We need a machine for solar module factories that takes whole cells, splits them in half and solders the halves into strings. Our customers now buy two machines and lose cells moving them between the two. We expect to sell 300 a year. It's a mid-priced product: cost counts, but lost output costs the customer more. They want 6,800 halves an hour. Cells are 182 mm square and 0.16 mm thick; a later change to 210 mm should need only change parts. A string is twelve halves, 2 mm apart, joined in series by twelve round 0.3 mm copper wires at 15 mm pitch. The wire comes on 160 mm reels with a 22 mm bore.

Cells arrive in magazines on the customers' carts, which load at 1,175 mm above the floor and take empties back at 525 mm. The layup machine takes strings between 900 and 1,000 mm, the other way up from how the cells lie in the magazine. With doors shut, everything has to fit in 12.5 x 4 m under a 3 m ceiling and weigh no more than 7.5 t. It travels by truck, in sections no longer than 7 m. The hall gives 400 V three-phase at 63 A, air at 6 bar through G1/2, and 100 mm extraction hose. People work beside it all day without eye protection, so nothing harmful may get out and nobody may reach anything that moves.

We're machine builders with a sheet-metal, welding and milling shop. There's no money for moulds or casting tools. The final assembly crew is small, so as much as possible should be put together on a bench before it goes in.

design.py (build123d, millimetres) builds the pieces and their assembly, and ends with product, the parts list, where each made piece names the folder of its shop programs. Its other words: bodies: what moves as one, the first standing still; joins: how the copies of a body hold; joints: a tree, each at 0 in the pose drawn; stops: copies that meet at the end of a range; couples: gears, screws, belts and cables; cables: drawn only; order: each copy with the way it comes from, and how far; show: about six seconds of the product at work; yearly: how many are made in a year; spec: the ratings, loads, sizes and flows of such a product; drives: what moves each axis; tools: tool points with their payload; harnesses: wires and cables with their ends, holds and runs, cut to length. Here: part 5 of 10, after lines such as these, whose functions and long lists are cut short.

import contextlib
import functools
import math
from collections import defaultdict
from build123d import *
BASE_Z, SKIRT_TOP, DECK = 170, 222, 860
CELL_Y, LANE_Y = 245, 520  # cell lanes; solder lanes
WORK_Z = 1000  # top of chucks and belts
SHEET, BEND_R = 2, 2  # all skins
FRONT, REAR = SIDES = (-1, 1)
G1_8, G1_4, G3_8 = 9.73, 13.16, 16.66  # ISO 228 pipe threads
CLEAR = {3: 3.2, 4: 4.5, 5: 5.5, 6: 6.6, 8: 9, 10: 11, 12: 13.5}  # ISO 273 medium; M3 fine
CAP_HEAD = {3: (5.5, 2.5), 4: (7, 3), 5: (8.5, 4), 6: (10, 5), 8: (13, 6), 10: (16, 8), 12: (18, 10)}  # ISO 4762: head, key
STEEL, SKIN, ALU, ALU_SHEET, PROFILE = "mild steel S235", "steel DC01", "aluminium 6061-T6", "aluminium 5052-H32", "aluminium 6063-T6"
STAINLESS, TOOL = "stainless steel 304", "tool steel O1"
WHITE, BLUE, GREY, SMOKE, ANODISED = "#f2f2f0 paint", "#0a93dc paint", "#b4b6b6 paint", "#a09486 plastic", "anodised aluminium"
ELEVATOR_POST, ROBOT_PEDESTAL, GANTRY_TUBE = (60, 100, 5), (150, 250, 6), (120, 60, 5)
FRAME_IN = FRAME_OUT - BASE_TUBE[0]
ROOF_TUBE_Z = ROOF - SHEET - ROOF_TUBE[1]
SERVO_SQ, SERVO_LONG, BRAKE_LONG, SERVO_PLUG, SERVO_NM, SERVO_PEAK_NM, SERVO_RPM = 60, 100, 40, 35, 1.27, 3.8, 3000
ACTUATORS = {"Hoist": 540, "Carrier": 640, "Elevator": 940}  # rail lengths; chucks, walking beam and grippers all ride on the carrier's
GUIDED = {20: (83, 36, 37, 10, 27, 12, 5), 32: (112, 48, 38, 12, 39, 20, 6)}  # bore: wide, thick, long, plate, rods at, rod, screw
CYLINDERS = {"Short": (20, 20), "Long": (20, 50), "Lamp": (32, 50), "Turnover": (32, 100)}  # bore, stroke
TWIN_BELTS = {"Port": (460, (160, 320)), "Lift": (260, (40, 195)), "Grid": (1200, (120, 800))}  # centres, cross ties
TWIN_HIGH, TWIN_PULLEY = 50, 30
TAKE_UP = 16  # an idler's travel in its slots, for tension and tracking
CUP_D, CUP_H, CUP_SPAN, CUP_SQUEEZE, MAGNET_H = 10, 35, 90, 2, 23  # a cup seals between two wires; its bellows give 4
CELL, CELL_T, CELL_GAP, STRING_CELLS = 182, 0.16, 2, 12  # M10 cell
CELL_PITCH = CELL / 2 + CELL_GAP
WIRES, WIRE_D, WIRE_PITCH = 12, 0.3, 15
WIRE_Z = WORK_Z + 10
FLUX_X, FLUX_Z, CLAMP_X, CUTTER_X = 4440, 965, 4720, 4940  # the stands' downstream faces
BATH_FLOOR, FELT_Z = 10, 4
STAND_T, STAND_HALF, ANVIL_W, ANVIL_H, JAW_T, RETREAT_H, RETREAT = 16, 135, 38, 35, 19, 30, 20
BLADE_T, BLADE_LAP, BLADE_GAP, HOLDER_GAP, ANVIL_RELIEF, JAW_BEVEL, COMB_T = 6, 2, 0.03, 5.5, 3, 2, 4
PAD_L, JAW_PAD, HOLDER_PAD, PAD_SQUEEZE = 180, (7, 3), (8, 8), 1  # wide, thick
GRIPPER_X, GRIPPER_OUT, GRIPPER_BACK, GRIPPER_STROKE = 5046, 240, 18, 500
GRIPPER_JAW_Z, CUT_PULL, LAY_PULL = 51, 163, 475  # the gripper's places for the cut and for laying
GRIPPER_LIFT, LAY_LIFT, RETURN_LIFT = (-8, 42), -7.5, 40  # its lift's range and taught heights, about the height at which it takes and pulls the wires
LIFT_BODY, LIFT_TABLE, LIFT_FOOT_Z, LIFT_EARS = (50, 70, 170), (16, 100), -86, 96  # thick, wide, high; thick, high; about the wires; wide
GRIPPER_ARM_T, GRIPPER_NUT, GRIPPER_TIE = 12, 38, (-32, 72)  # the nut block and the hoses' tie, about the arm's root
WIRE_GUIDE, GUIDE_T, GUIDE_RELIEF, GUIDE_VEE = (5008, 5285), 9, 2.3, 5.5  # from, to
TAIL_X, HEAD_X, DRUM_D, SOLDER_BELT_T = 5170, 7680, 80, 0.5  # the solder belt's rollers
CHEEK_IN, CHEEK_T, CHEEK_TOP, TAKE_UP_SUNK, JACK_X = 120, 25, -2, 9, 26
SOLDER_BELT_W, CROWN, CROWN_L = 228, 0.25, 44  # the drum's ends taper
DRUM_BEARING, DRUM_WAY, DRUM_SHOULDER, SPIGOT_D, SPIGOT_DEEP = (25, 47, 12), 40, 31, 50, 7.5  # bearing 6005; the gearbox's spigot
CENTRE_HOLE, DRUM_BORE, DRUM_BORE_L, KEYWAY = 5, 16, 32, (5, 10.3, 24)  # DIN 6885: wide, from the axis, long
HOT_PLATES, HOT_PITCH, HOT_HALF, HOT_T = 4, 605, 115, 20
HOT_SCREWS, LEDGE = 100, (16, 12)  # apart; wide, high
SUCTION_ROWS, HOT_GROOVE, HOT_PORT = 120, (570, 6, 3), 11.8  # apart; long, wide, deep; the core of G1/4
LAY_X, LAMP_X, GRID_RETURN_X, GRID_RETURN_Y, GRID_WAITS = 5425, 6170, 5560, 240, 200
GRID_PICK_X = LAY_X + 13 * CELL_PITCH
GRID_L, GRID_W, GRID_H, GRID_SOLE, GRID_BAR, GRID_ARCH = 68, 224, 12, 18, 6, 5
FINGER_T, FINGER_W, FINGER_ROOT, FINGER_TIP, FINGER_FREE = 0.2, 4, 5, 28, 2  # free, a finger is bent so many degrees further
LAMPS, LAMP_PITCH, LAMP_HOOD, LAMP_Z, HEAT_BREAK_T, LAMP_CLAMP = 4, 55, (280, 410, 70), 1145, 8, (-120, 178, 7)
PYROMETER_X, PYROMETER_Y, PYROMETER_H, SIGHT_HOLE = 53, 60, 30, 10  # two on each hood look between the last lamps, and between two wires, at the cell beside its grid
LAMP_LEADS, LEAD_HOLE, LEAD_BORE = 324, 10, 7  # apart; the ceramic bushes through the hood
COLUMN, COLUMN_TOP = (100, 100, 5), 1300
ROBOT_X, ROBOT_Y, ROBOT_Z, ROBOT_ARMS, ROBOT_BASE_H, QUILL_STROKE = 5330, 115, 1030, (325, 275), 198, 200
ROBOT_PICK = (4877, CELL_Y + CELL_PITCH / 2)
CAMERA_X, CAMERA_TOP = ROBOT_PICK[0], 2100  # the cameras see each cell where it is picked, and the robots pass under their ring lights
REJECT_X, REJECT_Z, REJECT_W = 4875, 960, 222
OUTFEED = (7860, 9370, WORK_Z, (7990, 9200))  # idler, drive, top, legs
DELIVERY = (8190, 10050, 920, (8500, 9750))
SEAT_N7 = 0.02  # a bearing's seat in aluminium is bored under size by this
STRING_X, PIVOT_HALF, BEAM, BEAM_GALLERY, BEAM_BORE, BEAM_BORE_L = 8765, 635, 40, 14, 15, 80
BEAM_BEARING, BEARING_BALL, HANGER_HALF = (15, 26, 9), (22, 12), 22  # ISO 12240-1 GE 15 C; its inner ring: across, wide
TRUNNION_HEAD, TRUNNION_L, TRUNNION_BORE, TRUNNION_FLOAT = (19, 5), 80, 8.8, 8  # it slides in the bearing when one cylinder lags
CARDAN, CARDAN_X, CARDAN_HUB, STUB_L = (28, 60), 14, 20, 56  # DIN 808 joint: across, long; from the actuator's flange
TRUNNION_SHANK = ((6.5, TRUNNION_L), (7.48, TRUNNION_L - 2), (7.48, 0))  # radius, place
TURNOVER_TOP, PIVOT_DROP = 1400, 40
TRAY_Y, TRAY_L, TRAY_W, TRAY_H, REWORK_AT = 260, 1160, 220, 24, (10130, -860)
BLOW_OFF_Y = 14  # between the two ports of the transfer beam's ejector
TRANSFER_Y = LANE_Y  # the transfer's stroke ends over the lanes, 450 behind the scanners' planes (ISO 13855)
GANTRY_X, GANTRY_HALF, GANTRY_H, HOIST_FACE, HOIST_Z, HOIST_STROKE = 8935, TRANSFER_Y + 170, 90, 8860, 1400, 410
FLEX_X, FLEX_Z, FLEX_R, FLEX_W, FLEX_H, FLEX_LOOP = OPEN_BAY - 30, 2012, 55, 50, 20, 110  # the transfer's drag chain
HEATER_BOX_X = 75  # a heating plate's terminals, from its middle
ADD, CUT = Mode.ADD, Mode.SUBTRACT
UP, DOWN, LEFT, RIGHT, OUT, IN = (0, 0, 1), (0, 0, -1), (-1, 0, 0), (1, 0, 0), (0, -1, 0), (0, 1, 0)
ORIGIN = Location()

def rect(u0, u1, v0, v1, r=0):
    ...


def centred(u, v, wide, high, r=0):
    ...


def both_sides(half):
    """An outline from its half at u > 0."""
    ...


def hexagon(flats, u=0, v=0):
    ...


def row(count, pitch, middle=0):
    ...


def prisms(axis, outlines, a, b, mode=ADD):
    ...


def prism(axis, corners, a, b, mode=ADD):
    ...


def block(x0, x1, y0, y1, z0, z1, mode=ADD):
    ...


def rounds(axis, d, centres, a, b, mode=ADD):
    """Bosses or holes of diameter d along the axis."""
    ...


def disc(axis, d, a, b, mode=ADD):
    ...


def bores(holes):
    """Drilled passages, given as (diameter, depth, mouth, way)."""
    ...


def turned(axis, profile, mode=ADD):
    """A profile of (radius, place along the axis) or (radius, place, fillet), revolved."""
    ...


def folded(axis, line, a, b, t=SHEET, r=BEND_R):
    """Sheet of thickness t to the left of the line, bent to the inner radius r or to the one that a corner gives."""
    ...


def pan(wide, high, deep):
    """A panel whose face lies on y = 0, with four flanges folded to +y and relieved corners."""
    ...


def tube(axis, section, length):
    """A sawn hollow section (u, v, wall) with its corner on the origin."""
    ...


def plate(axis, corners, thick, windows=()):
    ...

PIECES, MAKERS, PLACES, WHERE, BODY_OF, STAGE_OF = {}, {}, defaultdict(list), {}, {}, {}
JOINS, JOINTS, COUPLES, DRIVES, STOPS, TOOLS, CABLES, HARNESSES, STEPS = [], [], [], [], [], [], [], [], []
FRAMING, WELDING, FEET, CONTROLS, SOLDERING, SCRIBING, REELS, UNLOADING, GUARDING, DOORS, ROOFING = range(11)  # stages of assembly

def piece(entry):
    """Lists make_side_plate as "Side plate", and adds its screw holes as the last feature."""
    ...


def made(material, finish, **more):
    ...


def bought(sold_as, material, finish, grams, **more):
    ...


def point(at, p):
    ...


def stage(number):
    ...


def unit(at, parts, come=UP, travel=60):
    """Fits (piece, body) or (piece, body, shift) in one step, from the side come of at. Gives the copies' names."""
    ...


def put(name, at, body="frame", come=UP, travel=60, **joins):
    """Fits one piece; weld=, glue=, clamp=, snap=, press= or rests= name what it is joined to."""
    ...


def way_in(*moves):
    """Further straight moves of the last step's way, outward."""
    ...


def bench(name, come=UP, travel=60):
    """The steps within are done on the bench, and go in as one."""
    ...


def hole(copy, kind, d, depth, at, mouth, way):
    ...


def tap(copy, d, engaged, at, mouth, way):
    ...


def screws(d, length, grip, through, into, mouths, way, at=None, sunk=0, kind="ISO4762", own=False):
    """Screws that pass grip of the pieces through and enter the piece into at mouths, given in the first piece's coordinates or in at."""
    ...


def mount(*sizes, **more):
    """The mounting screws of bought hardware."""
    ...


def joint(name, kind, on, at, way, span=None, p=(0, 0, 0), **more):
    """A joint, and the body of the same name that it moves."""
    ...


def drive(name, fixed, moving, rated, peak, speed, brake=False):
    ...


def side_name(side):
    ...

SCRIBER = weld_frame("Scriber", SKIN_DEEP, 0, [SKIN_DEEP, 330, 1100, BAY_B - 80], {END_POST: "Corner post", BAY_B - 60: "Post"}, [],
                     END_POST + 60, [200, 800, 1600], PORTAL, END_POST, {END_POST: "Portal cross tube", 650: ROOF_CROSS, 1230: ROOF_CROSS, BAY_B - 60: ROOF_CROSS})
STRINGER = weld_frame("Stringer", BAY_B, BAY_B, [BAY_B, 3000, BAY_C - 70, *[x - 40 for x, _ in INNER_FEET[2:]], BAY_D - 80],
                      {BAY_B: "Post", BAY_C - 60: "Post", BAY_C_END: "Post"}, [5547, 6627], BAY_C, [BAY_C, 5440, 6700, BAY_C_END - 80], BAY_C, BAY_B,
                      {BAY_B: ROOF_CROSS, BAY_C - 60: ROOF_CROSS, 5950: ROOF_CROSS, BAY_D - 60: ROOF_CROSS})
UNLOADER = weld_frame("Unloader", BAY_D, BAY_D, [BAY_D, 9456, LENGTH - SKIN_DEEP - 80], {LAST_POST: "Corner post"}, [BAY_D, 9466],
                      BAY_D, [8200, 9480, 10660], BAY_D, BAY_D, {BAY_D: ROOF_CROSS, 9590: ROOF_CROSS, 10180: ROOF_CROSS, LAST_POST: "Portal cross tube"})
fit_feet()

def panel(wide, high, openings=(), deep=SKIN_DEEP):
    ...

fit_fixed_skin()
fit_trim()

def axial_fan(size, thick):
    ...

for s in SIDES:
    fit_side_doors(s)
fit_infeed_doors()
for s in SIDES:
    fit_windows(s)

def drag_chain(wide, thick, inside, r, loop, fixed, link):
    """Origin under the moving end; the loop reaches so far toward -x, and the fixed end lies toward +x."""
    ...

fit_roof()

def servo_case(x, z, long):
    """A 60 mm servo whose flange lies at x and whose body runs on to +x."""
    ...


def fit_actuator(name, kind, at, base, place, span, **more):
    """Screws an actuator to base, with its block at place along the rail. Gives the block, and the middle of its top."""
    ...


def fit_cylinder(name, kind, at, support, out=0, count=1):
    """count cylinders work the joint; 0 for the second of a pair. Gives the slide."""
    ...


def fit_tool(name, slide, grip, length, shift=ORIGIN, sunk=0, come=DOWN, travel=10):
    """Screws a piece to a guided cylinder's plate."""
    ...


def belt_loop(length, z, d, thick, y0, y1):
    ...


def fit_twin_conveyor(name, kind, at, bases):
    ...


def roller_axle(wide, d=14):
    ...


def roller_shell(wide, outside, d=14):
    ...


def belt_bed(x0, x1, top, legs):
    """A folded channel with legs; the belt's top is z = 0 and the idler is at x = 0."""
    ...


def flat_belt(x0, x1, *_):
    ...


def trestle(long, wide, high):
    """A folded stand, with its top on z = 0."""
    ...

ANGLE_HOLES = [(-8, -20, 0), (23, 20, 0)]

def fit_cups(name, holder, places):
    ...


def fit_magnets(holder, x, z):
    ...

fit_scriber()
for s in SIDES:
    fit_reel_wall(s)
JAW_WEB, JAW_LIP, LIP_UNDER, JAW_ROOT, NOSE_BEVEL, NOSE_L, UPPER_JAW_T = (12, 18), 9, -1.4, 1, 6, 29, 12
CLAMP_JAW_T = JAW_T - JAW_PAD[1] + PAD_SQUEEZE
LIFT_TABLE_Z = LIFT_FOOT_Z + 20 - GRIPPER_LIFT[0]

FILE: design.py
@made(ALU, ANODISED)
def make_gripper_arm():
    with BuildPart() as part:  # about the lane's middle at the wire's height; its tail lies toward -y
        (outer, inner), low, faces = row(2, LIFT_BODY[1], -GRIPPER_OUT), LIFT_TABLE_Z, row(2, GRIPPER_ARM_T)
        prism("X", [(105, 19), (105, 48, 5), (45, 128, 8), (-60, 128, 8), (outer, low + LIFT_TABLE[1], 8), (outer, low, 3), (inner, low, 3), (inner + 45, 19, 10)], *faces)
        prism("X", [(-50, 59, 6), (-50, 105, 6), (-150, 59, 6)], *faces, CUT)
    return part.part


@made(TOOL, "ground steel")
def make_gripper_lower_jaw():
    (low, high), lip = JAW_WEB, -WIRE_D / 2
    with BuildPart() as part:  # its lip slips under the wires' ends
        prism("Y", [(-60, LIP_UNDER), (-44, LIP_UNDER), (-44, low, JAW_ROOT), (14, low), (14, 38), (6, 38), (6, high, JAW_ROOT), (JAW_LIP - 60, high), (JAW_LIP - 60, lip, JAW_ROOT), (-60, lip)], -105, 105)
    return part.part


@made(TOOL, "ground steel")
def make_gripper_upper_jaw():
    with BuildPart() as part:  # its nose carries the pad
        prism("Y", [(-36, -NOSE_L), (-29, -NOSE_L), (-29, -UPPER_JAW_T, JAW_ROOT), (15, -UPPER_JAW_T), (15, 0), (NOSE_BEVEL - 36, 0), (-36, -NOSE_BEVEL)], -105, 105)
    return part.part


def fit_press(name, kind, at, base, on, foot, tool, apart=140, comb=True):
    with bench(name):
        stand = put("Clamp stand" if kind == "Clamp" else "Cutter stand", at, on)
        slide = fit_cylinder(name, "Short", at * Pos(GUIDED[20][1] / 2, 0, JAW_T + CYLINDERS["Short"][1] + 0.1), stand)
        thick = CLAMP_JAW_T if kind == "Clamp" else JAW_T - HOLDER_GAP
        jaw = fit_tool(tool, slide, 8, 20, sunk=thick - 8)
        if kind != "Shear":  # nothing but the blade comes near the cells
            put("Jaw pad" if kind == "Clamp" else "Holder pad", WHERE[jaw] * Pos(0, 0, -thick), name, DOWN, 20, glue=jaw)
        anvil = put("Anvil", at, on, DOWN, 40)
        through = [put("Wire comb", at * Pos(-STAND_T, 0, 0), on, LEFT)] if comb else []
        screws(6, 30, STAND_T + 4 * comb, through + [stand], anvil, [(0, y, -24) for y in row(2, 150)], RIGHT, at=at)
    screws(8, 30, 18, stand, base, [(-STAND_T / 2, y, foot) for y in row(2, apart)], DOWN)
    way_in((-20, 0, 0))


def fit_wire_stations(s):
    side, y, deck = side_name(s), s * LANE_Y, STRINGER["deck"]
    stage(WELDING)
    stand = put("Flux trestle", Pos(FLUX_X, y, FLUX_Z), weld=deck)
    stage(SOLDERING)
    bath = put("Flux bath", WHERE[stand])
    screws(5, 20, 14, bath, stand, [(v * 30, v * 117, 0) for v in SIDES], DOWN, sunk=26)
    put("Flux felt", WHERE[bath] * Pos(-10, 0, FELT_Z), press=bath)
    fit_press(f"{side} clamp", "Clamp", Pos(CLAMP_X, y, WIRE_Z), deck, "frame", DECK - WIRE_Z, "Clamp jaw")
    retreat, at = f"{side} cutter retreat", Pos(CUTTER_X - STAND_T / 2, y, DECK)
    base, table = unit(at, [("Retreat slide", "frame"), ("Retreat table", retreat)])
    mount(6, 16, 8, base, deck, [(x, v, 0) for x in (-55, 25) for v in row(2, 113)], DOWN)
    joint(retreat, "slide", "frame", at, LEFT, [0, RETREAT], (0, 0, 15))
    drive(retreat, base, table, 180, 240, 200)
    fit_press(f"{side} cutter", "Cutter", Pos(CUTTER_X, y, WIRE_Z), table, retreat, DECK + RETREAT_H - WIRE_Z, "Knife", 60)

    pull, lift, jaw, at = f"{side} gripper", f"{side} gripper lift", f"{side} gripper jaw", Pos(GRIPPER_X, y, WIRE_Z)
    nut, top = fit_actuator(pull, "Carrier", Pos(GRIPPER_X + GRIPPER_NUT - 86, y + s * GRIPPER_OUT, DECK), deck, 86, [-GRIPPER_BACK, GRIPPER_STROKE - GRIPPER_BACK], after={retreat: RETREAT})
    angle = put("Gripper angle", top, pull)
    screws(6, 12, 3.5, angle, nut, [(-x, -v, z) for x, v, z in ANGLE_HOLES], DOWN, sunk=6.5, kind="ISO7380")
    root = at * Pos(GRIPPER_ARM_T / 2, s * GRIPPER_OUT, 0)
    case, slide = unit(root, [("Gripper lift", pull), ("Gripper lift table", lift)], LEFT, 20)
    mount(5, 20, 8, case, angle, [(LIFT_BODY[0], v, z) for v in row(2, LIFT_EARS - 14) for z in row(2, 58, LIFT_FOOT_Z + 39)], RIGHT)
    joint(lift, "slide", pull, root, UP, list(GRIPPER_LIFT), (10, 0, 0))
    drive(lift, case, slide, 200, 250, 150, True)
    with bench(pull):
        arm = put("Gripper arm", at * Rot(0, 0, 90 + 90 * s), lift)
        closer = fit_cylinder(jaw, "Short", at * Pos(-24, 0, GRIPPER_JAW_Z) * Rot(0, 0, 180), arm)
        upper = fit_tool("Gripper upper jaw", closer, 6, 20, Rot(0, 0, 180), sunk=6)
        put("Jaw pad", WHERE[upper] * Pos(JAW_PAD[0] / 2 - 36, 0, -NOSE_L), jaw, DOWN, 20, glue=upper)
        lower = put("Gripper lower jaw", at, lift, DOWN, 30)
        screws(5, 20, 8, lower, arm, [(6, v, 28) for v in row(2, 150)], LEFT)
    screws(6, 20, GRIPPER_ARM_T, arm, slide, [(0, v, z) for v in row(2, 50) for z in row(2, 76, LIFT_TABLE_Z + LIFT_TABLE[1] / 2)], RIGHT, at=root)
    TOOLS.append({"on": lower, "at": [GRIPPER_X - 56, y, WIRE_Z], "payload_kg": 0.01})


# ---------------------------------------------------------------- Solder belts and lamp heads
# Drawn from the tail roller's axis, with the belt's top on z = 0.

BELT_RUN, DRUM_Z = HEAD_X - TAIL_X, -SOLDER_BELT_T - DRUM_D / 2
HOT_X, HOT_TOP = row(HOT_PLATES, HOT_PITCH, BELT_RUN / 2), -SOLDER_BELT_T - 0.1
CHEEK_OUTLINE = [(-50, DECK - WORK_Z), (BELT_RUN + 50, DECK - WORK_Z), (BELT_RUN + 50, CHEEK_TOP, 10), (-50, CHEEK_TOP, 10)]
CHEEK_WINDOWS = [rect(x + u0, x + u1, DECK - WORK_Z + 18, -36, 15) for x in HOT_X for u0, u1 in ((-240, -15), (15, 240))] + [rect(JACK_X, JACK_X + 64, DRUM_Z - 20, DRUM_Z + 20, 11)]
JOURNAL_R, JOURNAL_END = DRUM_BEARING[0] / 2 + 0.004, CHEEK_IN + DRUM_BEARING[2]  # k5
DRUM_END = [(JOURNAL_R - 1, JOURNAL_END), (JOURNAL_R, JOURNAL_END - 1), (JOURNAL_R, CHEEK_IN), (DRUM_SHOULDER / 2, CHEEK_IN), (DRUM_SHOULDER / 2, CHEEK_IN - 1), (DRUM_D / 2 - 1 - CROWN, CHEEK_IN - 1),
            (DRUM_D / 2 - CROWN, CHEEK_IN - 2), (DRUM_D / 2, CHEEK_IN - 2 - CROWN_L)]
TAKE_UP_SLOT, TAKE_UP_SEAT = [centred(0, DRUM_Z, TAKE_UP + d, d, d // 2) for d in (CLEAR[8] + 0.2, CAP_HEAD[8][0] + 2)]


def belt_cheek(side):
    inner, outer = side * CHEEK_IN, side * (CHEEK_IN + CHEEK_T)
    with BuildPart() as part:
        prism("Y", CHEEK_OUTLINE, inner, outer)
        prisms("Y", [*CHEEK_WINDOWS, TAKE_UP_SLOT], inner, outer, CUT)
        prism("Y", TAKE_UP_SEAT, outer - side * TAKE_UP_SUNK, outer, CUT)
        rounds("Y", DRUM_WAY, [(BELT_RUN, DRUM_Z)], inner, outer, CUT)
        rounds("Y", DRUM_BEARING[1] - SEAT_N7, [(BELT_RUN, DRUM_Z)], inner, inner + side * DRUM_BEARING[2], CUT)
        if side > 0:
            rounds("Y", SPIGOT_D, [(BELT_RUN, DRUM_Z)], outer - SPIGOT_DEEP, outer, CUT)  # H7
    return part.part


@made(ALU, ANODISED)
def make_plain_cheek():
    return belt_cheek(-1)


@made(ALU, ANODISED)
def make_drive_cheek():
    return belt_cheek(1)


@made("steel C45", "nickel")
def make_drive_drum():
    (key, key_top, key_l), end = KEYWAY, DRUM_END[0][1]
    with BuildPart() as part:
        turned("Y", [(0, end), *DRUM_END, *[(r, -y) for r, y in reversed(DRUM_END)], (CENTRE_HOLE / 2, -end), (0, CENTRE_HOLE * math.cos(math.pi / 6) - end)])
        disc("Y", DRUM_BORE, end - DRUM_BORE_L, end, CUT)
        block(-key / 2, key / 2, end - key_l, end, 0, key_top, CUT)
    return part.part


def ring(bore, outside, wide):
    with BuildPart() as part:
        turned("Z", rect(bore / 2, outside / 2, 0, wide))
    return part.part


@piece({"bought": "BEARING 6005"})
def make_drum_bearing_inner():
    return ring(DRUM_BEARING[0], 32, DRUM_BEARING[2])


@piece({"bought": "BEARING 6005"})
def make_drum_bearing_outer():
    return ring(32.1, *DRUM_BEARING[1:])


GEARED_SERVO = "planetary servo gearbox 60, ratio 20, 55 N m, with AC servo motor 60 flange, 0.4 kW, 3000 rpm, and screws"
GEARBOX_LONG, GEAR_RATIO = 98, 20


@bought(GEARED_SERVO, "steel and aluminium", "black paint", 2660)
def make_belt_servo():
    with BuildPart() as part:  # the gearbox's flange lies on x = 0 and the shaft points to -x
        for x0, x1 in ((0, 6), (GEARBOX_LONG - 18, GEARBOX_LONG)):
            prism("X", centred(0, 0, SERVO_SQ, SERVO_SQ, 3), x0, x1)
        disc("X", 59, 0, GEARBOX_LONG)
        disc("X", SPIGOT_D, -7, 0)
        disc("X", 16.2, -7, 18, CUT)
        disc("X", 40.2, 8.9, 17.1, CUT)
        servo_case(GEARBOX_LONG, 0, SERVO_LONG)
    return part.part


@bought(GEARED_SERVO, "steel", "steel", 110)
def make_belt_gearbox_shaft():
    with BuildPart() as part:
        disc("X", DRUM_BORE - 0.02, -37, 17)  # it slides into the drum's H7 bore, and the key carries the torque
        block(-34, -14, -2.5, 2.5, 0, 10)  # key
        disc("X", 40, 9, 17)  # planet carrier
    return part.part


TAIL_ROLLER = "conveyor roller 80 x 240, high-temperature ball bearings, axle tapped M8"


@bought(TAIL_ROLLER, "steel", "steel", 600)
def make_tail_roller_axle():
    return roller_axle(2 * CHEEK_IN, 20)


@bought(TAIL_ROLLER, "steel", "zinc steel", 1600)
def make_tail_roller_shell():
    return roller_shell(2 * CHEEK_IN, DRUM_D, 20)


@bought("perforated PTFE-glass belt 228 x 0.5 x 5270, heat spliced", "PTFE", "#8a6a48 plastic", 1200)
def make_solder_belt():
    with BuildPart() as part:
        belt_loop(BELT_RUN, DRUM_Z, DRUM_D, SOLDER_BELT_T, *row(2, SOLDER_BELT_W))
        rounds("Z", 4, [(x, y) for x in row(27, CELL_PITCH, BELT_RUN / 2) for y in row(2, SUCTION_ROWS)], -DRUM_D - 2, 0, CUT)
    return part.part


@made(ALU, "black anodised aluminium")
def make_hot_plate():
    long, wide, deep = HOT_GROOVE
    with BuildPart() as part:  # hard anodised
        prism("Z", centred(0, 0, HOT_PITCH - 6, 2 * HOT_HALF), -HOT_T, 0)
        prisms("Z", [centred(0, y, long, wide, wide / 2) for y in row(2, SUCTION_ROWS)], -deep, 0, CUT)  # vacuum grooves under the belt's holes
        prism("Z", centred(0, 0, wide, SUCTION_ROWS), -deep, 0, CUT)
        disc("Z", HOT_PORT, -HOT_T, 0, CUT)
    return part.part


@bought("mica heating plate 560 x 200, 230 V 1200 W with thermocouple and thermal cut-out, with screws", STAINLESS, "stainless steel", 1500)
def make_plate_heater():
    with BuildPart() as part:
        prism("Z", centred(0, 0, 560, 200, 6), -4, 0)
        disc("Z", 36, -4, 0, CUT)
        prism("Z", centred(HEATER_BOX_X, 0, 50, 30, 3), -38, -4)  # ceramic terminal block
    return part.part


@made("GPO-3 laminate", "#9a3324 plastic")
def make_heat_barrier():
    return plate("Y", rect(*row(2, HOT_PLATES * HOT_PITCH, BELT_RUN / 2), -24, CHEEK_TOP), CHEEK_IN - HOT_HALF)


@made("GPO-3 laminate", "#9a3324 plastic")
def make_plate_ledge():  # the hot plates' free edges slide on it as they grow
    return plate("Y", rect(*row(2, HOT_PLATES * HOT_PITCH, BELT_RUN / 2), -LEDGE[1], 0), LEDGE[0])


@made("stainless steel 430", "stainless steel")
def make_holding_grid():
    span, window = GRID_W - 2 * GRID_SOLE, (GRID_L - 3 * GRID_BAR) / 2
    with BuildPart() as part:  # three bars between two soles, which stand on the belt
        prism("Z", centred(0, 0, GRID_L, GRID_W, 3), 0, GRID_H)
        prisms("Z", [centred(x, 0, window, span, 3) for x in row(2, window + GRID_BAR)], 0, GRID_H, CUT)
        prism("Z", centred(0, 0, GRID_L, span), 0, GRID_ARCH, CUT)
    return part.part


@made("stainless spring steel 301", "stainless steel", flexible=True)
def make_finger_spring():
    root, tip, half = GRID_ARCH - FINGER_T, CELL_T + WIRE_D, ((WIRES - 1) * WIRE_PITCH + FINGER_W) / 2
    with BuildPart() as part:  # under the grid's middle bar; two fingers press each wire with 0.1 N each
        folded("Y", [(-FINGER_TIP, tip), (-FINGER_ROOT, root), (FINGER_ROOT, root), (FINGER_TIP, tip)], -half, half, FINGER_T, 5 * FINGER_T)
        prisms("Z", [rect(s * GRID_BAR / 2, s * GRID_L / 2, *row(2, WIRE_PITCH - FINGER_W, y), 1) for s in SIDES for y in row(WIRES - 1, WIRE_PITCH)], 0, GRID_H, CUT)
    return part.part


def lay_grid(at, belt):
    with bench(f"grid {len(PLACES['Holding grid']) + 1}", UP, 15):
        put("Finger spring", at, come=DOWN, travel=15, weld=put("Holding grid", at, rests=belt))  # laser spot welded


@made(STEEL, WHITE)
def make_head_column():
    return tube("Z", COLUMN, COLUMN_TOP - DECK)


@made(STEEL, WHITE)
def make_lamp_yoke():
    return plate("X", both_sides([(LANE_Y + 60, 0), (LANE_Y + 60, 105, 10), (60, 140)]), 20, [centred(s * 260, 58, 280, 46, 22) for s in SIDES])


@made(STEEL, WHITE)
def make_picker_yoke():
    return plate("X", both_sides([(LANE_Y + 110, 0), (LANE_Y + 110, 90, 10), (60, 180)]), 20)


FAN_AT = (228, LAMP_HOOD[1] / 2)


@made(STAINLESS, "stainless steel")
def make_lamp_hood():
    long, wide, deep = LAMP_HOOD
    with BuildPart() as part:
        pan(long, wide, deep)
        prisms("X", [centred(28, z, 30, 6, 3) for z in row(18, 20, wide / 2)], 0, long, CUT)
        rounds("Y", 74, [FAN_AT], 0, SHEET, CUT)
    return part.part


@made(ALU_SHEET, "gold anodised aluminium")
def make_lamp_reflector():
    with BuildPart() as part:  # gold anodised; its wings stand off the hood, so that the fan's air passes behind them
        folded("Y", [(122, -60), (110, -30), (40, -30), (28, 0), (-28, 0), (-40, -30), (-110, -30), (-122, -60)], -150, 150, 1, 2)
    return part.part


@made("GPO-3 laminate", "#9a3324 plastic")
def make_heat_break():  # between a lamp hood and its cylinder
    return plate("Z", centred(0, 0, 44, 116), HEAT_BREAK_T)


@bought("stainless P-clip 10 with silicone liner and screw", STAINLESS, "stainless steel", 8)
def make_lamp_cable_clip():
    z = LAMP_CLAMP[2]
    with BuildPart() as part:
        block(0, 22, -6, 6, 0, 2)
        rounds("Y", 13, [(0, z)], -6, 6)
        rounds("Y", 10.2, [(0, z)], -6, 6, CUT)
    return part.part


@bought("infrared lamp 1000 W, 235 V, heated 272, 355 long, in sprung holders with ceramic lead bushes and screws", "quartz glass", "#f0763a plastic", 75)
def make_infrared_lamp():
    with BuildPart() as part:
        disc("Y", 8.8, -150, 150)
        block(-5, 5, -158, 158, -1.5, 1.5)  # pinched seals
        prisms("Z", [centred(0, s * 167.5, 15, 20) for s in SIDES], -4.5, 4.5)
        prisms("X", [[(s * y, z) for y, z in ((170, 4), (172, 4), (172, 46), (190, 46), (190, 48), (155, 48), (155, 46), (170, 46))] for s in SIDES], -6, 6)  # holders
        rounds("Z", LEAD_HOLE - 0.6, [(0, y) for y in row(2, LAMP_LEADS)], 48, 50.5)
        rounds("Z", LEAD_BORE, [(0, y) for y in row(2, LAMP_LEADS)], 46, 50.5, CUT)
    return part.part


@bought("fan 80 x 25, metal, 24 V 4 W, with screws", "aluminium", "black paint", 150)
def make_lamp_fan():
    return axial_fan(80, 25)


@bought("pyrometer 0 to 500 C, 15:1, head for 180 C, 24 V, type K output and fail-safe limit output, with foot, lead and screws", STAINLESS, "stainless steel", 45)
def make_pyrometer():
    with BuildPart() as part:  # it looks down through its foot
        prism("Z", centred(0, 0, 38, 16, 3), 0, 2)
        disc("Z", 14, 2, PYROMETER_H)
        disc("Z", 8, 0, 3, CUT)
    return part.part


RODLESS = "rodless air cylinder 25 x 280 with guided carriage, two reed switches, with screws"


@bought(RODLESS, "aluminium", "aluminium", 1700)
def make_rodless_cylinder():
    with BuildPart() as part:  # screwed on toward -x; it runs along y
        block(0, 34, -215, 215, -22, 22)
        prisms("Z", [rect(0, 40, y, y + 25) for y in (-240, 215)], -30, 30)
    return part.part


@bought(RODLESS, "aluminium", "dark grey paint", 500)
def make_rodless_carriage():
    with BuildPart() as part:
        prism("Y", [(14, -45), (50, -45), (50, 45), (14, 45), (14, 22.1), (34.1, 22.1), (34.1, -22.1), (14, -22.1)], -60, 60)
    return part.part


@made(ALU, ANODISED)
def make_magnet_bar():
    return plate("Z", centred(0, 0, 32, GRID_W + 6, 8), -8)


@made(STEEL, WHITE)
def make_grid_trestle():
    return trestle(80, 2 * GRID_RETURN_Y + 200, WORK_Z - TWIN_HIGH - DECK)


def fit_solder_belt(s):
    name, at, deck = f"{side_name(s)} solder belt", Pos(TAIL_X, s * LANE_Y, WORK_Z), STRINGER["deck"]
    head_axis, tail_axis = at * Pos(BELT_RUN, 0, DRUM_Z), at * Pos(0, 0, DRUM_Z)

    def bearing(v):
        return unit(head_axis * Pos(0, v * (CHEEK_IN + 6) - 6, 0) * Rot(-90, 0, 0), [("Drum bearing outer", "frame"), ("Drum bearing inner", name)], UP, 20)
    with bench(name, UP, 80):
        cheeks = {-1: put("Plain cheek", at)}
        rings = {-1: bearing(-1)}
        drum = put("Drive drum", head_axis, name, IN, 20)
        rings[1] = bearing(1)
        barrier = put("Heat barrier", at * Pos(0, -CHEEK_IN, 0))
        plates = [put("Hot plate", at * Pos(x, 0, HOT_TOP)) for x in HOT_X]
        for hot in plates:
            mount(4, 12, 4, put("Plate heater", WHERE[hot] * Pos(0, 0, -HOT_T), come=DOWN, travel=15), hot, [(x, y, 0) for x in row(3, 260) for y in row(2, 176)], UP)
            tap(hot, G1_4, 10, WHERE[hot], (0, 0, -HOT_T), UP)
        ledge = put("Plate ledge", at * Pos(0, CHEEK_IN - LEDGE[0], HOT_TOP - HOT_T), come=IN)
        axle, shell = unit(tail_axis, [("Tail roller axle", "frame"), ("Tail roller shell", f"{name} idler")])
        belt = put("Solder belt", at, come=IN, travel=260)  # a spare is drawn in open by the old one, and spliced on the plates
        cheeks[1] = put("Drive cheek", at, come=IN, travel=20)
        for v, cheek in cheeks.items():
            JOINS.extend([[rings[v][0], cheek, "press"], [rings[v][1], drum, "press"]])
            screws(8, 30, CHEEK_T - TAKE_UP_SUNK, cheek, axle, [(0, v * CHEEK_IN, DRUM_Z)], (0, -v, 0), sunk=TAKE_UP_SUNK)
            y, shank = v * (CHEEK_IN + (CHEEK_T - TAKE_UP_SUNK) / 2), 4  # a jack screw bears on each axle screw's shank, for tension and tracking
            hole(cheek, "clear", CLEAR[6], 50 - TAKE_UP / 2, at, (-50, y, DRUM_Z), RIGHT)
            hole(cheek, "tap", 6, JACK_X - TAKE_UP / 2, at, (TAKE_UP / 2, y, DRUM_Z), RIGHT)
            screws(6, 30, 0, cheek, None, [(shank + 30, y, DRUM_Z)], LEFT)
            way_in((0, v * 30, 0))
        for hot, x in zip(plates, HOT_X):  # a plate is fast only at the middle of one edge, so that it can grow
            screws(6, 30, 18, [cheeks[-1], barrier], hot, [(u, -HOT_HALF, -12) for u in row(2, HOT_SCREWS, x)], IN, sunk=12)
        screws(5, 20, CHEEK_T - 17, cheeks[1], ledge, [(x, CHEEK_IN, HOT_TOP - HOT_T - LEDGE[1] / 2) for x in HOT_X], OUT, sunk=17)
        guide = put("Wire guide", Pos(WIRE_GUIDE[0], s * LANE_Y, WORK_Z + CHEEK_TOP))
        for v, cheek in cheeks.items():
            screws(5, 20, GUIDE_T, guide, cheek, [(0, v * (CHEEK_IN + CHEEK_T / 2), CHEEK_TOP)], DOWN, at=at)
    for v, cheek in cheeks.items():
        screws(8, 30, 18, cheek, deck, [(x, v * (CHEEK_IN + CHEEK_T / 2), DECK - WORK_Z) for x in (HOT_X[0] + 110, HOT_X[-1] - 110)], DOWN)
        way_in((0, v * 25, 0))
    motor, shaft = unit(head_axis * Pos(0, CHEEK_IN + CHEEK_T, 0) * Rot(0, 0, 90), [("Belt servo", "frame"), ("Belt gearbox shaft", name)], RIGHT, 45)
    mount(5, 16, 6, motor, cheeks[1], [(0, y, z) for y in row(2, 49.5) for z in row(2, 49.5)], LEFT)
    joint(name, "hinge", "frame", head_axis, IN)
    joint(f"{name} idler", "hinge", "frame", tail_axis, IN)
    COUPLES.append({"follows": f"{name} idler", "drive": name, "between": [shell, drum], "belt": belt})
    drive(name, motor, shaft, round(0.94 * GEAR_RATIO * SERVO_NM, 1), round(0.94 * GEAR_RATIO * SERVO_PEAK_NM), 6 * SERVO_RPM / GEAR_RATIO)
    put("Cell string", Pos(LAY_X + (STRING_CELLS - 1) * CELL_PITCH / 2, s * LANE_Y, WORK_Z), travel=10, rests=belt)
    for k in (2, 7, 8, 9):  # four of the twenty grids that circulate
        lay_grid(Pos(LAY_X + k * CELL_PITCH, s * LANE_Y, WORK_Z), belt)

def weld_yoke(column, yoke, face, z):
    """A column on the centre line with a plate across it, whose downstream face lies at face."""
    stage(WELDING)
    return put(yoke, Pos(face - 20, 0, z), come=RIGHT, weld=put(column, Pos(face - 20 - COLUMN[0], -COLUMN[1] / 2, DECK), weld=STRINGER["deck"]))


def fit_heads():
    lamp_yoke = weld_yoke("Head column", "Lamp yoke", LAMP_X - GUIDED[32][1] / 2, LAMP_Z + HEAT_BREAK_T + 15)
    picker_yoke = weld_yoke("Head column", "Picker yoke", GRID_PICK_X - 68, 1110)
    trestles = [put("Grid trestle", Pos(GRID_RETURN_X + x, 0, WORK_Z - TWIN_HIGH), weld=STRINGER["deck"]) for x in TWIN_BELTS["Grid"][1]]
    stage(SOLDERING)
    for s in SIDES:
        side, y = side_name(s), s * LANE_Y
        belts = fit_twin_conveyor(f"{side} grid belt", "Grid", Pos(GRID_RETURN_X, s * GRID_RETURN_Y, WORK_Z), trestles)
        lay_grid(Pos(GRID_RETURN_X + GRID_WAITS, s * GRID_RETURN_Y, WORK_Z), belts)

        name, at = f"{side} lamp head", Pos(LAMP_X, y, LAMP_Z)
        with bench(name, RIGHT, 170):
            slide = fit_cylinder(name, "Lamp", at * Pos(0, 0, HEAT_BREAK_T), lamp_yoke)
            spacer = put("Heat break", at, name, DOWN, 20)
            hood = put("Lamp hood", at * Pos(-LAMP_HOOD[0] / 2, -LAMP_HOOD[1] / 2, 0) * Rot(-90, 0, 0), name, IN, 20)
            reflector = put("Lamp reflector", at * Pos(0, 0, -SHEET), name, DOWN, 80)
            screws(6, 20, SHEET + 1 + HEAT_BREAK_T, [reflector, hood, spacer], slide, [(v * 14, v * 48, HEAT_BREAK_T) for v in SIDES], UP, at=at)
            for x in (LAMP_CLAMP[0], PYROMETER_X):
                mount(4, 6, 2, put("Lamp cable clip", at * Pos(x, -s * LAMP_CLAMP[1], 0), name, travel=10), hood, [(15, 0, 0)], DOWN)
            for v in SIDES:  # one holds the joints' temperature, the other is the lamps' cut-out
                eye = put("Pyrometer", at * Pos(PYROMETER_X, v * PYROMETER_Y, 0), name, travel=10)
                mount(4, 6, 2, eye, hood, [(u, 0, 0) for u in row(2, 28)], DOWN)
                for sheet in (hood, reflector):
                    hole(sheet, "clear", SIGHT_HOLE, LAMP_HOOD[2] / 2, WHERE[eye], (0, 0, 0), DOWN)
            for x in row(LAMPS, LAMP_PITCH):
                mount(4, 6, 2, put("Infrared lamp", at * Pos(x, 0, -50), name, DOWN, 80), hood, [(0, v, 48) for v in row(2, 364)], UP)
            mount(4, 30, 25, put("Lamp fan", at * Pos(FAN_AT[0] - LAMP_HOOD[0] / 2, 0, 0), name), hood, [(u, v, 0) for u in row(2, 71.5) for v in row(2, 71.5)], DOWN)
            put("Earth stud", at * Pos(124, s * 90, 0), name, travel=10, weld=hood)

        cross, lift, stroke = f"{side} grid picker", f"{side} grid picker lift", LANE_Y - GRID_RETURN_Y
        at = Pos(GRID_PICK_X - 68, y - s * stroke / 2, 1155)
        barrel, carriage = unit(at, [("Rodless cylinder", "frame"), ("Rodless carriage", cross, Pos(0, s * stroke / 2, 0))], RIGHT)
        mount(6, 50, 40, barrel, picker_yoke, [(0, v, z) for v in row(2, 455) for z in row(2, 40)], LEFT)
        joint(cross, "slide", "frame", WHERE[carriage], (0, -s, 0), [0, stroke], (25, 0, 0))
        drive(cross, barrel, carriage, 220, 294, 800)
        slide = fit_cylinder(lift, "Long", Pos(GRID_PICK_X, y, WORK_Z + GRID_H + MAGNET_H + 8 + CYLINDERS["Long"][1]), carriage)
        bar = fit_tool("Magnet bar", slide, 8, 20)
        fit_magnets(bar, 0, -8)
        TOOLS.append({"on": bar, "at": [GRID_PICK_X, y, WORK_Z + 60], "payload_kg": 0.5})


# ---------------------------------------------------------------- Robots and cameras

ROBOT = "four-axis SCARA robot with AC servo motors and strain wave gears, reach 600, stroke 200, 3 kg rated, with screws"
ELBOW_Z, FOREARM_TOP, ROBOT_MAST, QUILL_TOP = ROBOT_BASE_H + 62, ROBOT_BASE_H + 252, -91, 437
HAND_Z = WORK_Z + CELL_T + CUP_H + QUILL_STROKE - ROBOT_Z


@made(STEEL, WHITE)
def make_robot_pedestal():
    return tube("Z", ROBOT_PEDESTAL, ROBOT_Z - 20 - DECK)


@made(STEEL, WHITE)
def make_robot_table():
    return plate("Z", centred(0, 0, 200, 400, 10), 20)


@bought(ROBOT, "aluminium", WHITE, 8500)
def make_robot_base():
    with BuildPart() as part:  # it faces +x
        prism("Z", rect(-100, 70, -100, 100, 12), 0, 14)
        prism("Z", [(-100, -68, 10), (68, -68, 68), (68, 68, 68), (-100, 68, 10)], 14, ROBOT_BASE_H - 20)
        disc("Z", 120, ROBOT_BASE_H - 20, ROBOT_BASE_H)
        disc("Z", 60.1, ROBOT_BASE_H - 40, ROBOT_BASE_H, CUT)
        rounds("Z", 16, [(ROBOT_MAST, 0)], ROBOT_BASE_H - 20, FOREARM_TOP)  # mast of the conduit
    return part.part


@bought(ROBOT, "aluminium", WHITE, 3200)
def make_robot_upper_arm():
    with BuildPart() as part:
        prism("Z", rect(-58, ROBOT_ARMS[0] + 58, -58, 58, 58), ROBOT_BASE_H + 0.1, ELBOW_Z - 0.1)
        fillet(part.edges().group_by(Axis.Z)[-1], 10)
        disc("Z", 60, ROBOT_BASE_H - 38, ROBOT_BASE_H + 1)
        rounds("Z", 50, [(ROBOT_ARMS[0], 0)], ELBOW_Z - 1, ELBOW_Z + 38)
    return part.part


@bought(ROBOT, "aluminium and ABS", WHITE, 5200)
def make_robot_forearm():
    with BuildPart() as part:
        reach = ROBOT_ARMS[1]
        prism("Z", rect(-58, reach + 58, -58, 58, 58), ELBOW_Z, FOREARM_TOP)
        prism("Y", [(60, FOREARM_TOP), (reach + 60, ELBOW_Z + 130), (reach + 60, FOREARM_TOP)], -60, 60, CUT)
        disc("Z", 50.1, ELBOW_Z, ELBOW_Z + 40, CUT)
        rounds("Z", 20.1, [(reach, 0)], ELBOW_Z, FOREARM_TOP, CUT)
    return part.part


@bought(ROBOT, "steel", "ground steel", 750)
def make_robot_quill():
    with BuildPart() as part:
        turned("Z", [(6.05, 34), (10, 34), (10, 425), (17, 425), (17, QUILL_TOP), (2.5, QUILL_TOP), (2.5, 425), (6.05, 425)])
    return part.part


@bought(ROBOT, "steel", "steel", 200)
def make_robot_flange():
    with BuildPart() as part:
        turned("Z", [(3.5, 8), (30, 8), (30, 16), (15, 16), (15, 33.9), (6, 33.9), (6, 80), (3.5, 80)])
    return part.part


@made(ALU, ANODISED)
def make_robot_hand():
    half = [(-32, 32, 12), (30, 32, 12), (CELL_PITCH - 14, 60, 12), (CELL_PITCH - 14, 116, 12), (CELL_PITCH + 14, 116, 12)]
    return plate("Z", half + [(x, -y, r) for x, y, r in reversed(half)], 8, [rect(42, CELL_PITCH - 4, -24, 24, 8)])


@made(STEEL, WHITE)
def make_camera_column():
    return tube("Z", COLUMN, CAMERA_TOP - DECK)


@made(STEEL, WHITE)
def make_camera_yoke():
    return plate("X", rect(-CELL_Y - 50, CELL_Y + 50, 0, 300, 10), 20, [centred(s * 130, 150, 110, 200, 20) for s in SIDES])


@bought("area camera 12 MP with 16 mm lens and bracket, GigE with power over Ethernet, 4 W, with screws", "aluminium", "black paint", 520)
def make_camera():
    with BuildPart() as part:  # it looks down, 100 from the face that it is screwed to
        block(0, 6, -30, 30, -15, 15)
        block(6, 80, -12, 12, -8, 8)
        prism("Z", centred(100, 0, 44, 44, 3), -25, 30)
        rounds("Z", 38, [(100, 0)], -75, -25)
        rounds("Z", 30, [(100, 0)], -75, -71, CUT)
    return part.part


@bought("red LED ring light 170 with bracket, 24 V 20 W, with screws", "aluminium", "#b3261e paint", 600)
def make_ring_light():
    with BuildPart() as part:
        block(0, 6, -30, 30, -15, 15)
        block(6, 25, -12, 12, -10, 10)
        rounds("Z", 170, [(100, 0)], -12, 12)
        rounds("Z", 120, [(100, 0)], -12, 12, CUT)
    return part.part


@made(STEEL, WHITE)
def make_reject_trestle():
    return trestle(200, 160, REJECT_Z - DECK)


@made(ALU_SHEET, ANODISED)
def make_reject_tray():
    return panel(REJECT_W, REJECT_W, deep=28)


def robot_pose(s, x, y):
    """The upper arm's bearing and the elbow's angle that bring the quill over x and the side's y."""
    dx, dy, (a, b) = x - ROBOT_X, y - ROBOT_Y, ROBOT_ARMS
    elbow = math.acos((dx * dx + dy * dy - a * a - b * b) / (2 * a * b))
    return round(s * math.degrees(math.atan2(dy, dx) - math.atan2(b * math.sin(elbow), a + b * math.cos(elbow))), 1), round(s * math.degrees(elbow), 1)


def fit_optic(name, at, support):
    mount(5, 16, 6, put(name, at, come=RIGHT, travel=20), support, [(0, y, 0) for y in row(2, 44)], LEFT)


def fit_robots():
    yoke, deck = weld_yoke("Camera column", "Camera yoke", CAMERA_X - 100, CAMERA_TOP - 300), STRINGER["deck"]
    table = put("Robot table", Pos(ROBOT_X, 0, ROBOT_Z - 20), weld=put("Robot pedestal", Pos(ROBOT_X - 75, -125, DECK), weld=deck))
    stand = put("Reject trestle", Pos(REJECT_X, 0, REJECT_Z), weld=deck)
    stage(SOLDERING)
    tray = put("Reject tray", WHERE[stand] * Pos(-REJECT_W / 2, REJECT_W / 2, 0) * Rot(90, 0, 0), come=IN)
    way_in((40, 0, 0))
    screws(6, 12, SHEET, tray, stand, [(x, 0, 0) for x in row(2, 140)], DOWN, at=WHERE[stand], kind="ISO7380")
    for s in SIDES:
        names = shoulder, elbow, quill, wrist = [f"{side_name(s)} robot {what}" for what in ("shoulder", "elbow", "quill", "wrist")]
        first, second = robot_pose(s, *ROBOT_PICK)
        at, upper = Pos(ROBOT_X, s * ROBOT_Y, ROBOT_Z), Rot(0, 0, first)
        fore = upper * Pos(ROBOT_ARMS[0], 0, 0) * Rot(0, 0, second)
        tip = fore * Pos(ROBOT_ARMS[1], 0, HAND_Z) * Rot(0, 0, -s * 90 - first - second)
        parts = unit(at, [("Robot base", "frame", Rot(0, 0, s * 90)), ("Robot upper arm", shoulder, upper), ("Robot forearm", elbow, fore), ("Robot quill", quill, tip), ("Robot flange", wrist, tip)])
        mount(8, 30, 14, parts[0], table, [(x, y, 0) for x in (-80, 50) for y in row(2, 170)], DOWN)
        turned_by = first - s * 90
        joint(shoulder, "hinge", "frame", at, UP, [-130 - turned_by, 130 - turned_by], (0, 0, ROBOT_BASE_H))
        joint(elbow, "hinge", shoulder, at * fore, UP, [-145 - second, 145 - second], (0, 0, ELBOW_Z))
        joint(quill, "slide", elbow, at * tip, DOWN, [0, QUILL_STROKE], (0, 0, 100))
        joint(wrist, "hinge", quill, at * tip, UP, [-180, 180], (0, 0, 50))
        for k, (name, rating) in enumerate(zip(names, ((40, 110, 400), (20, 55, 650), (150, 400, 1100, True), (2, 6, 2000)))):
            drive(name, parts[k], parts[k + 1], *rating)
        hand = put("Robot hand", at * tip, wrist, DOWN, 10)
        screws(5, 20, 8, parts[4], hand, [(x, 0, 8) for x in row(2, 46)], DOWN)
        fit_cups("Cup bar", hand, [ORIGIN])
        fit_magnets(hand, CELL_PITCH, 0)
        TOOLS.append({"on": hand, "at": point(at * tip, (0, 0, -CUP_H)), "payload_kg": 0.5})
        fit_optic("Camera", Pos(CAMERA_X - 100, s * CELL_Y, CAMERA_TOP - 30), yoke)
        fit_optic("Ring light", Pos(CAMERA_X - 100, s * CELL_Y, CAMERA_TOP - 270), yoke)


for s in SIDES:
    stage(SOLDERING)
    fit_solder_belt(s)
    fit_wire_stations(s)
fit_heads()
fit_robots()


# ---------------------------------------------------------------- Unloading: shear, outfeed, turnover and transfer


@made(ALU_SHEET, ANODISED)
def make_outfeed_bed():
    return belt_bed(*OUTFEED)


@bought("conveyor belt 215 x 1 x 3180, antistatic polyurethane", "rubber PU", "dark grey plastic", 650)
def make_outfeed_belt():
    return flat_belt(*OUTFEED)


@made(ALU_SHEET, ANODISED)
def make_delivery_bed():
    return belt_bed(*DELIVERY)


@bought("conveyor belt 215 x 1 x 3880, antistatic polyurethane", "rubber PU", "light grey plastic", 1150)
def make_delivery_belt():
    return flat_belt(*DELIVERY)


@made(ALU, ANODISED)
def make_turnover_portal():
    half = [(120, 340, 10), (120, 0), (185, 0), (185, 18), (150, 18, 8), (150, 365, 8), (56, TURNOVER_TOP - DECK, 8)]
    return plate("X", both_sides(half), -STAND_T)


@made(ALU, ANODISED)
def make_turnover_post():
    return plate("X", both_sides([(70, 0), (70, 365, 8), (56, TURNOVER_TOP - DECK, 8)]), -STAND_T, [rect(-42, 42, 18, 340, 10)])


def pivot_block(way):
    prism("X", both_sides([(30, -30, 4), (30, PIVOT_DROP - 12, 9), (55, PIVOT_DROP - 12), (55, PIVOT_DROP)]), -HANGER_HALF, HANGER_HALF)
    disc("X", way, -HANGER_HALF, HANGER_HALF, CUT)


@made(ALU, ANODISED)
def make_actuator_hanger():
    with BuildPart() as part:
        pivot_block(CARDAN[0] + 6)
    return part.part


@made(ALU, ANODISED)
def make_bearing_hanger():
    with BuildPart() as part:
        pivot_block(BEARING_BALL[0] + 1)
        disc("X", BEAM_BEARING[1] - SEAT_N7, -HANGER_HALF, BEAM_BEARING[2] - HANGER_HALF, CUT)
    return part.part


BALL_SEAT = "spherical plain bearing GE 15 C, 15 x 26 x 12, PTFE lined, tilt 8 degrees"


@bought(BALL_SEAT, "steel", "ground steel", 14)
def make_beam_bearing_inner():
    (ball, wide), middle = BEARING_BALL, BEAM_BEARING[2] / 2
    with BuildPart() as part:
        turned("Z", rect(BEAM_BEARING[0] / 2, ball, *row(2, wide, middle)))
        with Locations((0, 0, middle)):
            Sphere(ball / 2, mode=Mode.INTERSECT)
    return part.part


@bought(BALL_SEAT, "steel", "ground steel", 12)
def make_beam_bearing_outer():
    with BuildPart() as part:
        add(ring(*BEAM_BEARING))
        with Locations((0, 0, BEAM_BEARING[2] / 2)):
            Sphere(BEARING_BALL[0] / 2 + 0.04, mode=CUT)
    return part.part


@bought("universal joint DIN 808, 28 x 60, bores 15, cross drilled, 25 N m", "steel", "blackened steel", 180)
def make_beam_joint():
    d, long = CARDAN
    with BuildPart() as part:  # it lets the beam tilt when one cylinder lags; forks and cross are drawn in one
        half = [(BEAM_BORE / 2, CARDAN_HUB), (BEAM_BORE / 2, 0), (d / 2, 0), (d / 2, CARDAN_HUB + 3), (d / 2 - 4, CARDAN_HUB + 7)]
        turned("X", [(0, CARDAN_HUB), *half, *[(r, long - x) for r, x in reversed(half)], (0, long - CARDAN_HUB)])
        for axis in "YZ":
            rounds(axis, 8, [(long / 2, 0)], 1 - d / 2, d / 2 - 1)
    return part.part


@made(STAINLESS, "stainless steel")
def make_beam_stub():  # from ground bar h8
    with BuildPart() as part:
        disc("X", BEAM_BORE - 0.02, 0, STUB_L)
    return part.part


@made(STAINLESS, "stainless steel")
def make_beam_trunnion():
    head, high = TRUNNION_HEAD
    with BuildPart() as part:  # vacuum enters the beam through its bore
        turned("X", [(TRUNNION_BORE / 2, TRUNNION_L), *TRUNNION_SHANK, (head / 2, 0), (head / 2, -high), (TRUNNION_BORE / 2, -high)])
    return part.part


ROTARY = "vane rotary actuator 50, 180 degrees, 3 N m at 6 bar, two reed switches, with screws"


@bought(ROTARY, "aluminium", "aluminium", 620)
def make_turnover_actuator():
    with BuildPart() as part:
        prism("X", centred(0, 0, 58, 58, 5), -8, 0)
        disc("X", 50, -70, -8)
        disc("X", BEAM_BORE + 0.1, -60, 0, CUT)
    return part.part


@bought(ROTARY, "steel", "steel", 125)
def make_turnover_shaft():
    with BuildPart() as part:
        disc("X", BEAM_BORE - 0.02, -58, CARDAN_X + CARDAN_HUB)  # g6
    return part.part


TURNOVER_ENDS = (CARDAN_X + CARDAN[1] + 3 - HANGER_HALF - PIVOT_HALF, PIVOT_HALF - HANGER_HALF - 3)
PIVOT_BORES = [(BEAM_BORE, BEAM_BORE_L, (x, 0, 0), (-s, 0, 0)) for s, x in zip(SIDES, TURNOVER_ENDS)]  # H7


def suction_beam(*ends):
    with BuildPart() as part:  # the bore is the vacuum gallery
        prism("X", centred(0, 0, BEAM, BEAM, 3), *ends)
        disc("X", BEAM_GALLERY, *ends, CUT)
        prisms("X", [centred(y, z, 8, 8, 1.5) for y in row(2, 26) for z in row(2, 26)], *ends, CUT)
    return part.part


@made(PROFILE, ANODISED)
def make_turnover_beam():
    with BuildPart() as part:
        add(suction_beam(*TURNOVER_ENDS))
        bores(PIVOT_BORES)
    return part.part


@made(PROFILE, ANODISED)
def make_transfer_beam():
    return suction_beam(*row(2, STRING_CELLS * CELL_PITCH))


@bought("screw plug G3/8 with hexagon socket and sealing ring", "brass", "nickel", 18)
def make_beam_plug():
    with BuildPart() as part:
        turned("Z", [(0, -9), (G3_8 / 2 - 1, -9), (G3_8 / 2, -8), (G3_8 / 2, 0), (11, 0), (11, 3), (10, 4), (0, 4)])
        prism("Z", hexagon(8), -3, 4, CUT)
    return part.part


@bought("in-line vacuum ejector, nozzle 1.3, 85 kPa, with check valve, blow-off port and silencer, stud G1/8", "aluminium", "blue paint", 40)
def make_beam_ejector():
    with BuildPart() as part:
        turned("Z", [(2, -6), (G1_8 / 2, -6), (G1_8 / 2, 0), (8, 0), (8, 36), (6, 38), (6, 48), (2, 48)])
        prism("Z", hexagon(17), 0, 7)
        prism("Z", rect(-6, 6, -BLOW_OFF_Y - 6, 6, 2), 12, 48)  # the blow-off port joins the passage below the check valve
        disc("Z", 4, 0, 48, CUT)
        rounds("Z", 4, [(0, -BLOW_OFF_Y)], 16, 48, CUT)
        rounds("Y", 3, [(0, 18)], -BLOW_OFF_Y, 0, CUT)
        rounds("Y", 10, [(0, 22)], 6, 26)  # silencer
    return part.part


@made(STEEL, WHITE)
def make_gantry_tube():
    return tube("Y", GANTRY_TUBE, 2 * FRAME_IN)


GANTRY = "toothed-belt actuator 80, stroke 1040, 150 mm a turn, with planetary gearbox 5:1, AC servo motor 0.4 kW and screws"


@bought(GANTRY, "aluminium", "aluminium", 13500)
def make_gantry_actuator():
    with BuildPart() as part:  # it hangs under z = 0 and runs along y
        prism("Y", both_sides([(32, -76, 3), (32, -6), (50, -6), (50, 0)]), -GANTRY_HALF, GANTRY_HALF)
        prisms("Z", [centred(0, s * (GANTRY_HALF - 40), 80, 80) for s in SIDES], -84, -6)
    return part.part


@bought(GANTRY, "aluminium and steel", "black paint", 2400)
def make_gantry_servo():
    with BuildPart() as part:
        disc("X", 59, 0, 75)
        servo_case(75, 0, SERVO_LONG)
    return part.part


@bought(GANTRY, "aluminium", "dark grey paint", 1500)
def make_gantry_carriage():
    with BuildPart() as part:
        prism("Y", both_sides([(45, -GANTRY_H), (45, -50), (32.1, -50), (32.1, -76.1)]), -80, 80)
    return part.part


@made(STEEL, WHITE)
def make_chain_trough():
    with BuildPart() as part:  # the chain lies on z = 0
        folded("Y", [(-32, 27), (-32, -3), (32, -3), (32, 27)], -FRAME_IN, FRAME_IN, 3, 3)
    return part.part


@bought("drag chain 14 x 40 inside, R 55, travel 1040, with screws", "PA6-GF30", "black plastic", 440)
def make_transfer_chain():
    return drag_chain(FLEX_W, FLEX_H, (40, 14), FLEX_R, FLEX_LOOP, TRANSFER_Y + 35, 30)


@made(STAINLESS, "stainless steel")
def make_transfer_driver():
    reach, shelf = HOIST_FACE - FLEX_X, 2 * FLEX_R + 3
    with BuildPart() as part:
        prism("Y", [(-28, shelf - 12), (-28, shelf - 45, 5), (reach - 70, 0), (reach, -52, 5), (reach + 26, -52, 5), (reach + 26, 24, 5), (reach, 24), (50, shelf - 12)], 0, 3)
        folded("X", [(3, shelf - 30), (3, shelf), (-36, shelf)], -28, 28, 3, 3)
    return part.part


FLEX_Y = TRANSFER_Y - 44  # the chain's moving end
HOIST_TOP = ROOF_TUBE_Z - GANTRY_H
HOIST_PLACE = ACTUATORS["Hoist"] - 65
TRANSFER_Z = DECK + SHEET + 1 + HOIST_STROKE + CUP_H + BEAM / 2


@made(ALU, ANODISED)
def make_hoist_bracket():
    with BuildPart() as part:
        low, reach = HOIST_Z + 50 - HOIST_TOP, GANTRY_X + 45 - HOIST_FACE
        prism("Y", [(0, 0), (0, low), (16, low), (30, -20, 11), (reach, -20), (reach, 0)], -45, 45)
    return part.part


@made(ALU, ANODISED)
def make_drop_bar():
    return plate("X", both_sides([(20, 0), (28, 60), (28, HOIST_Z + HOIST_PLACE + 38 - TRANSFER_Z - BEAM / 2, 4)]), -20, [centred(0, z, 24, 150, 12) for z in (160, 340)])


@made(ALU_SHEET, ANODISED)
def make_string_tray():
    return panel(TRAY_L, TRAY_W, deep=TRAY_H)


def fit_beam(name, at, body, come, travel):
    with bench(f"{body} beam", come, travel):
        beam, places = put(name, at, body), row(STRING_CELLS // 2, 2 * CELL_PITCH)
        fit_cups("Cup spider", beam, [Pos(x, 0, -BEAM / 2) for x in places])
    return beam
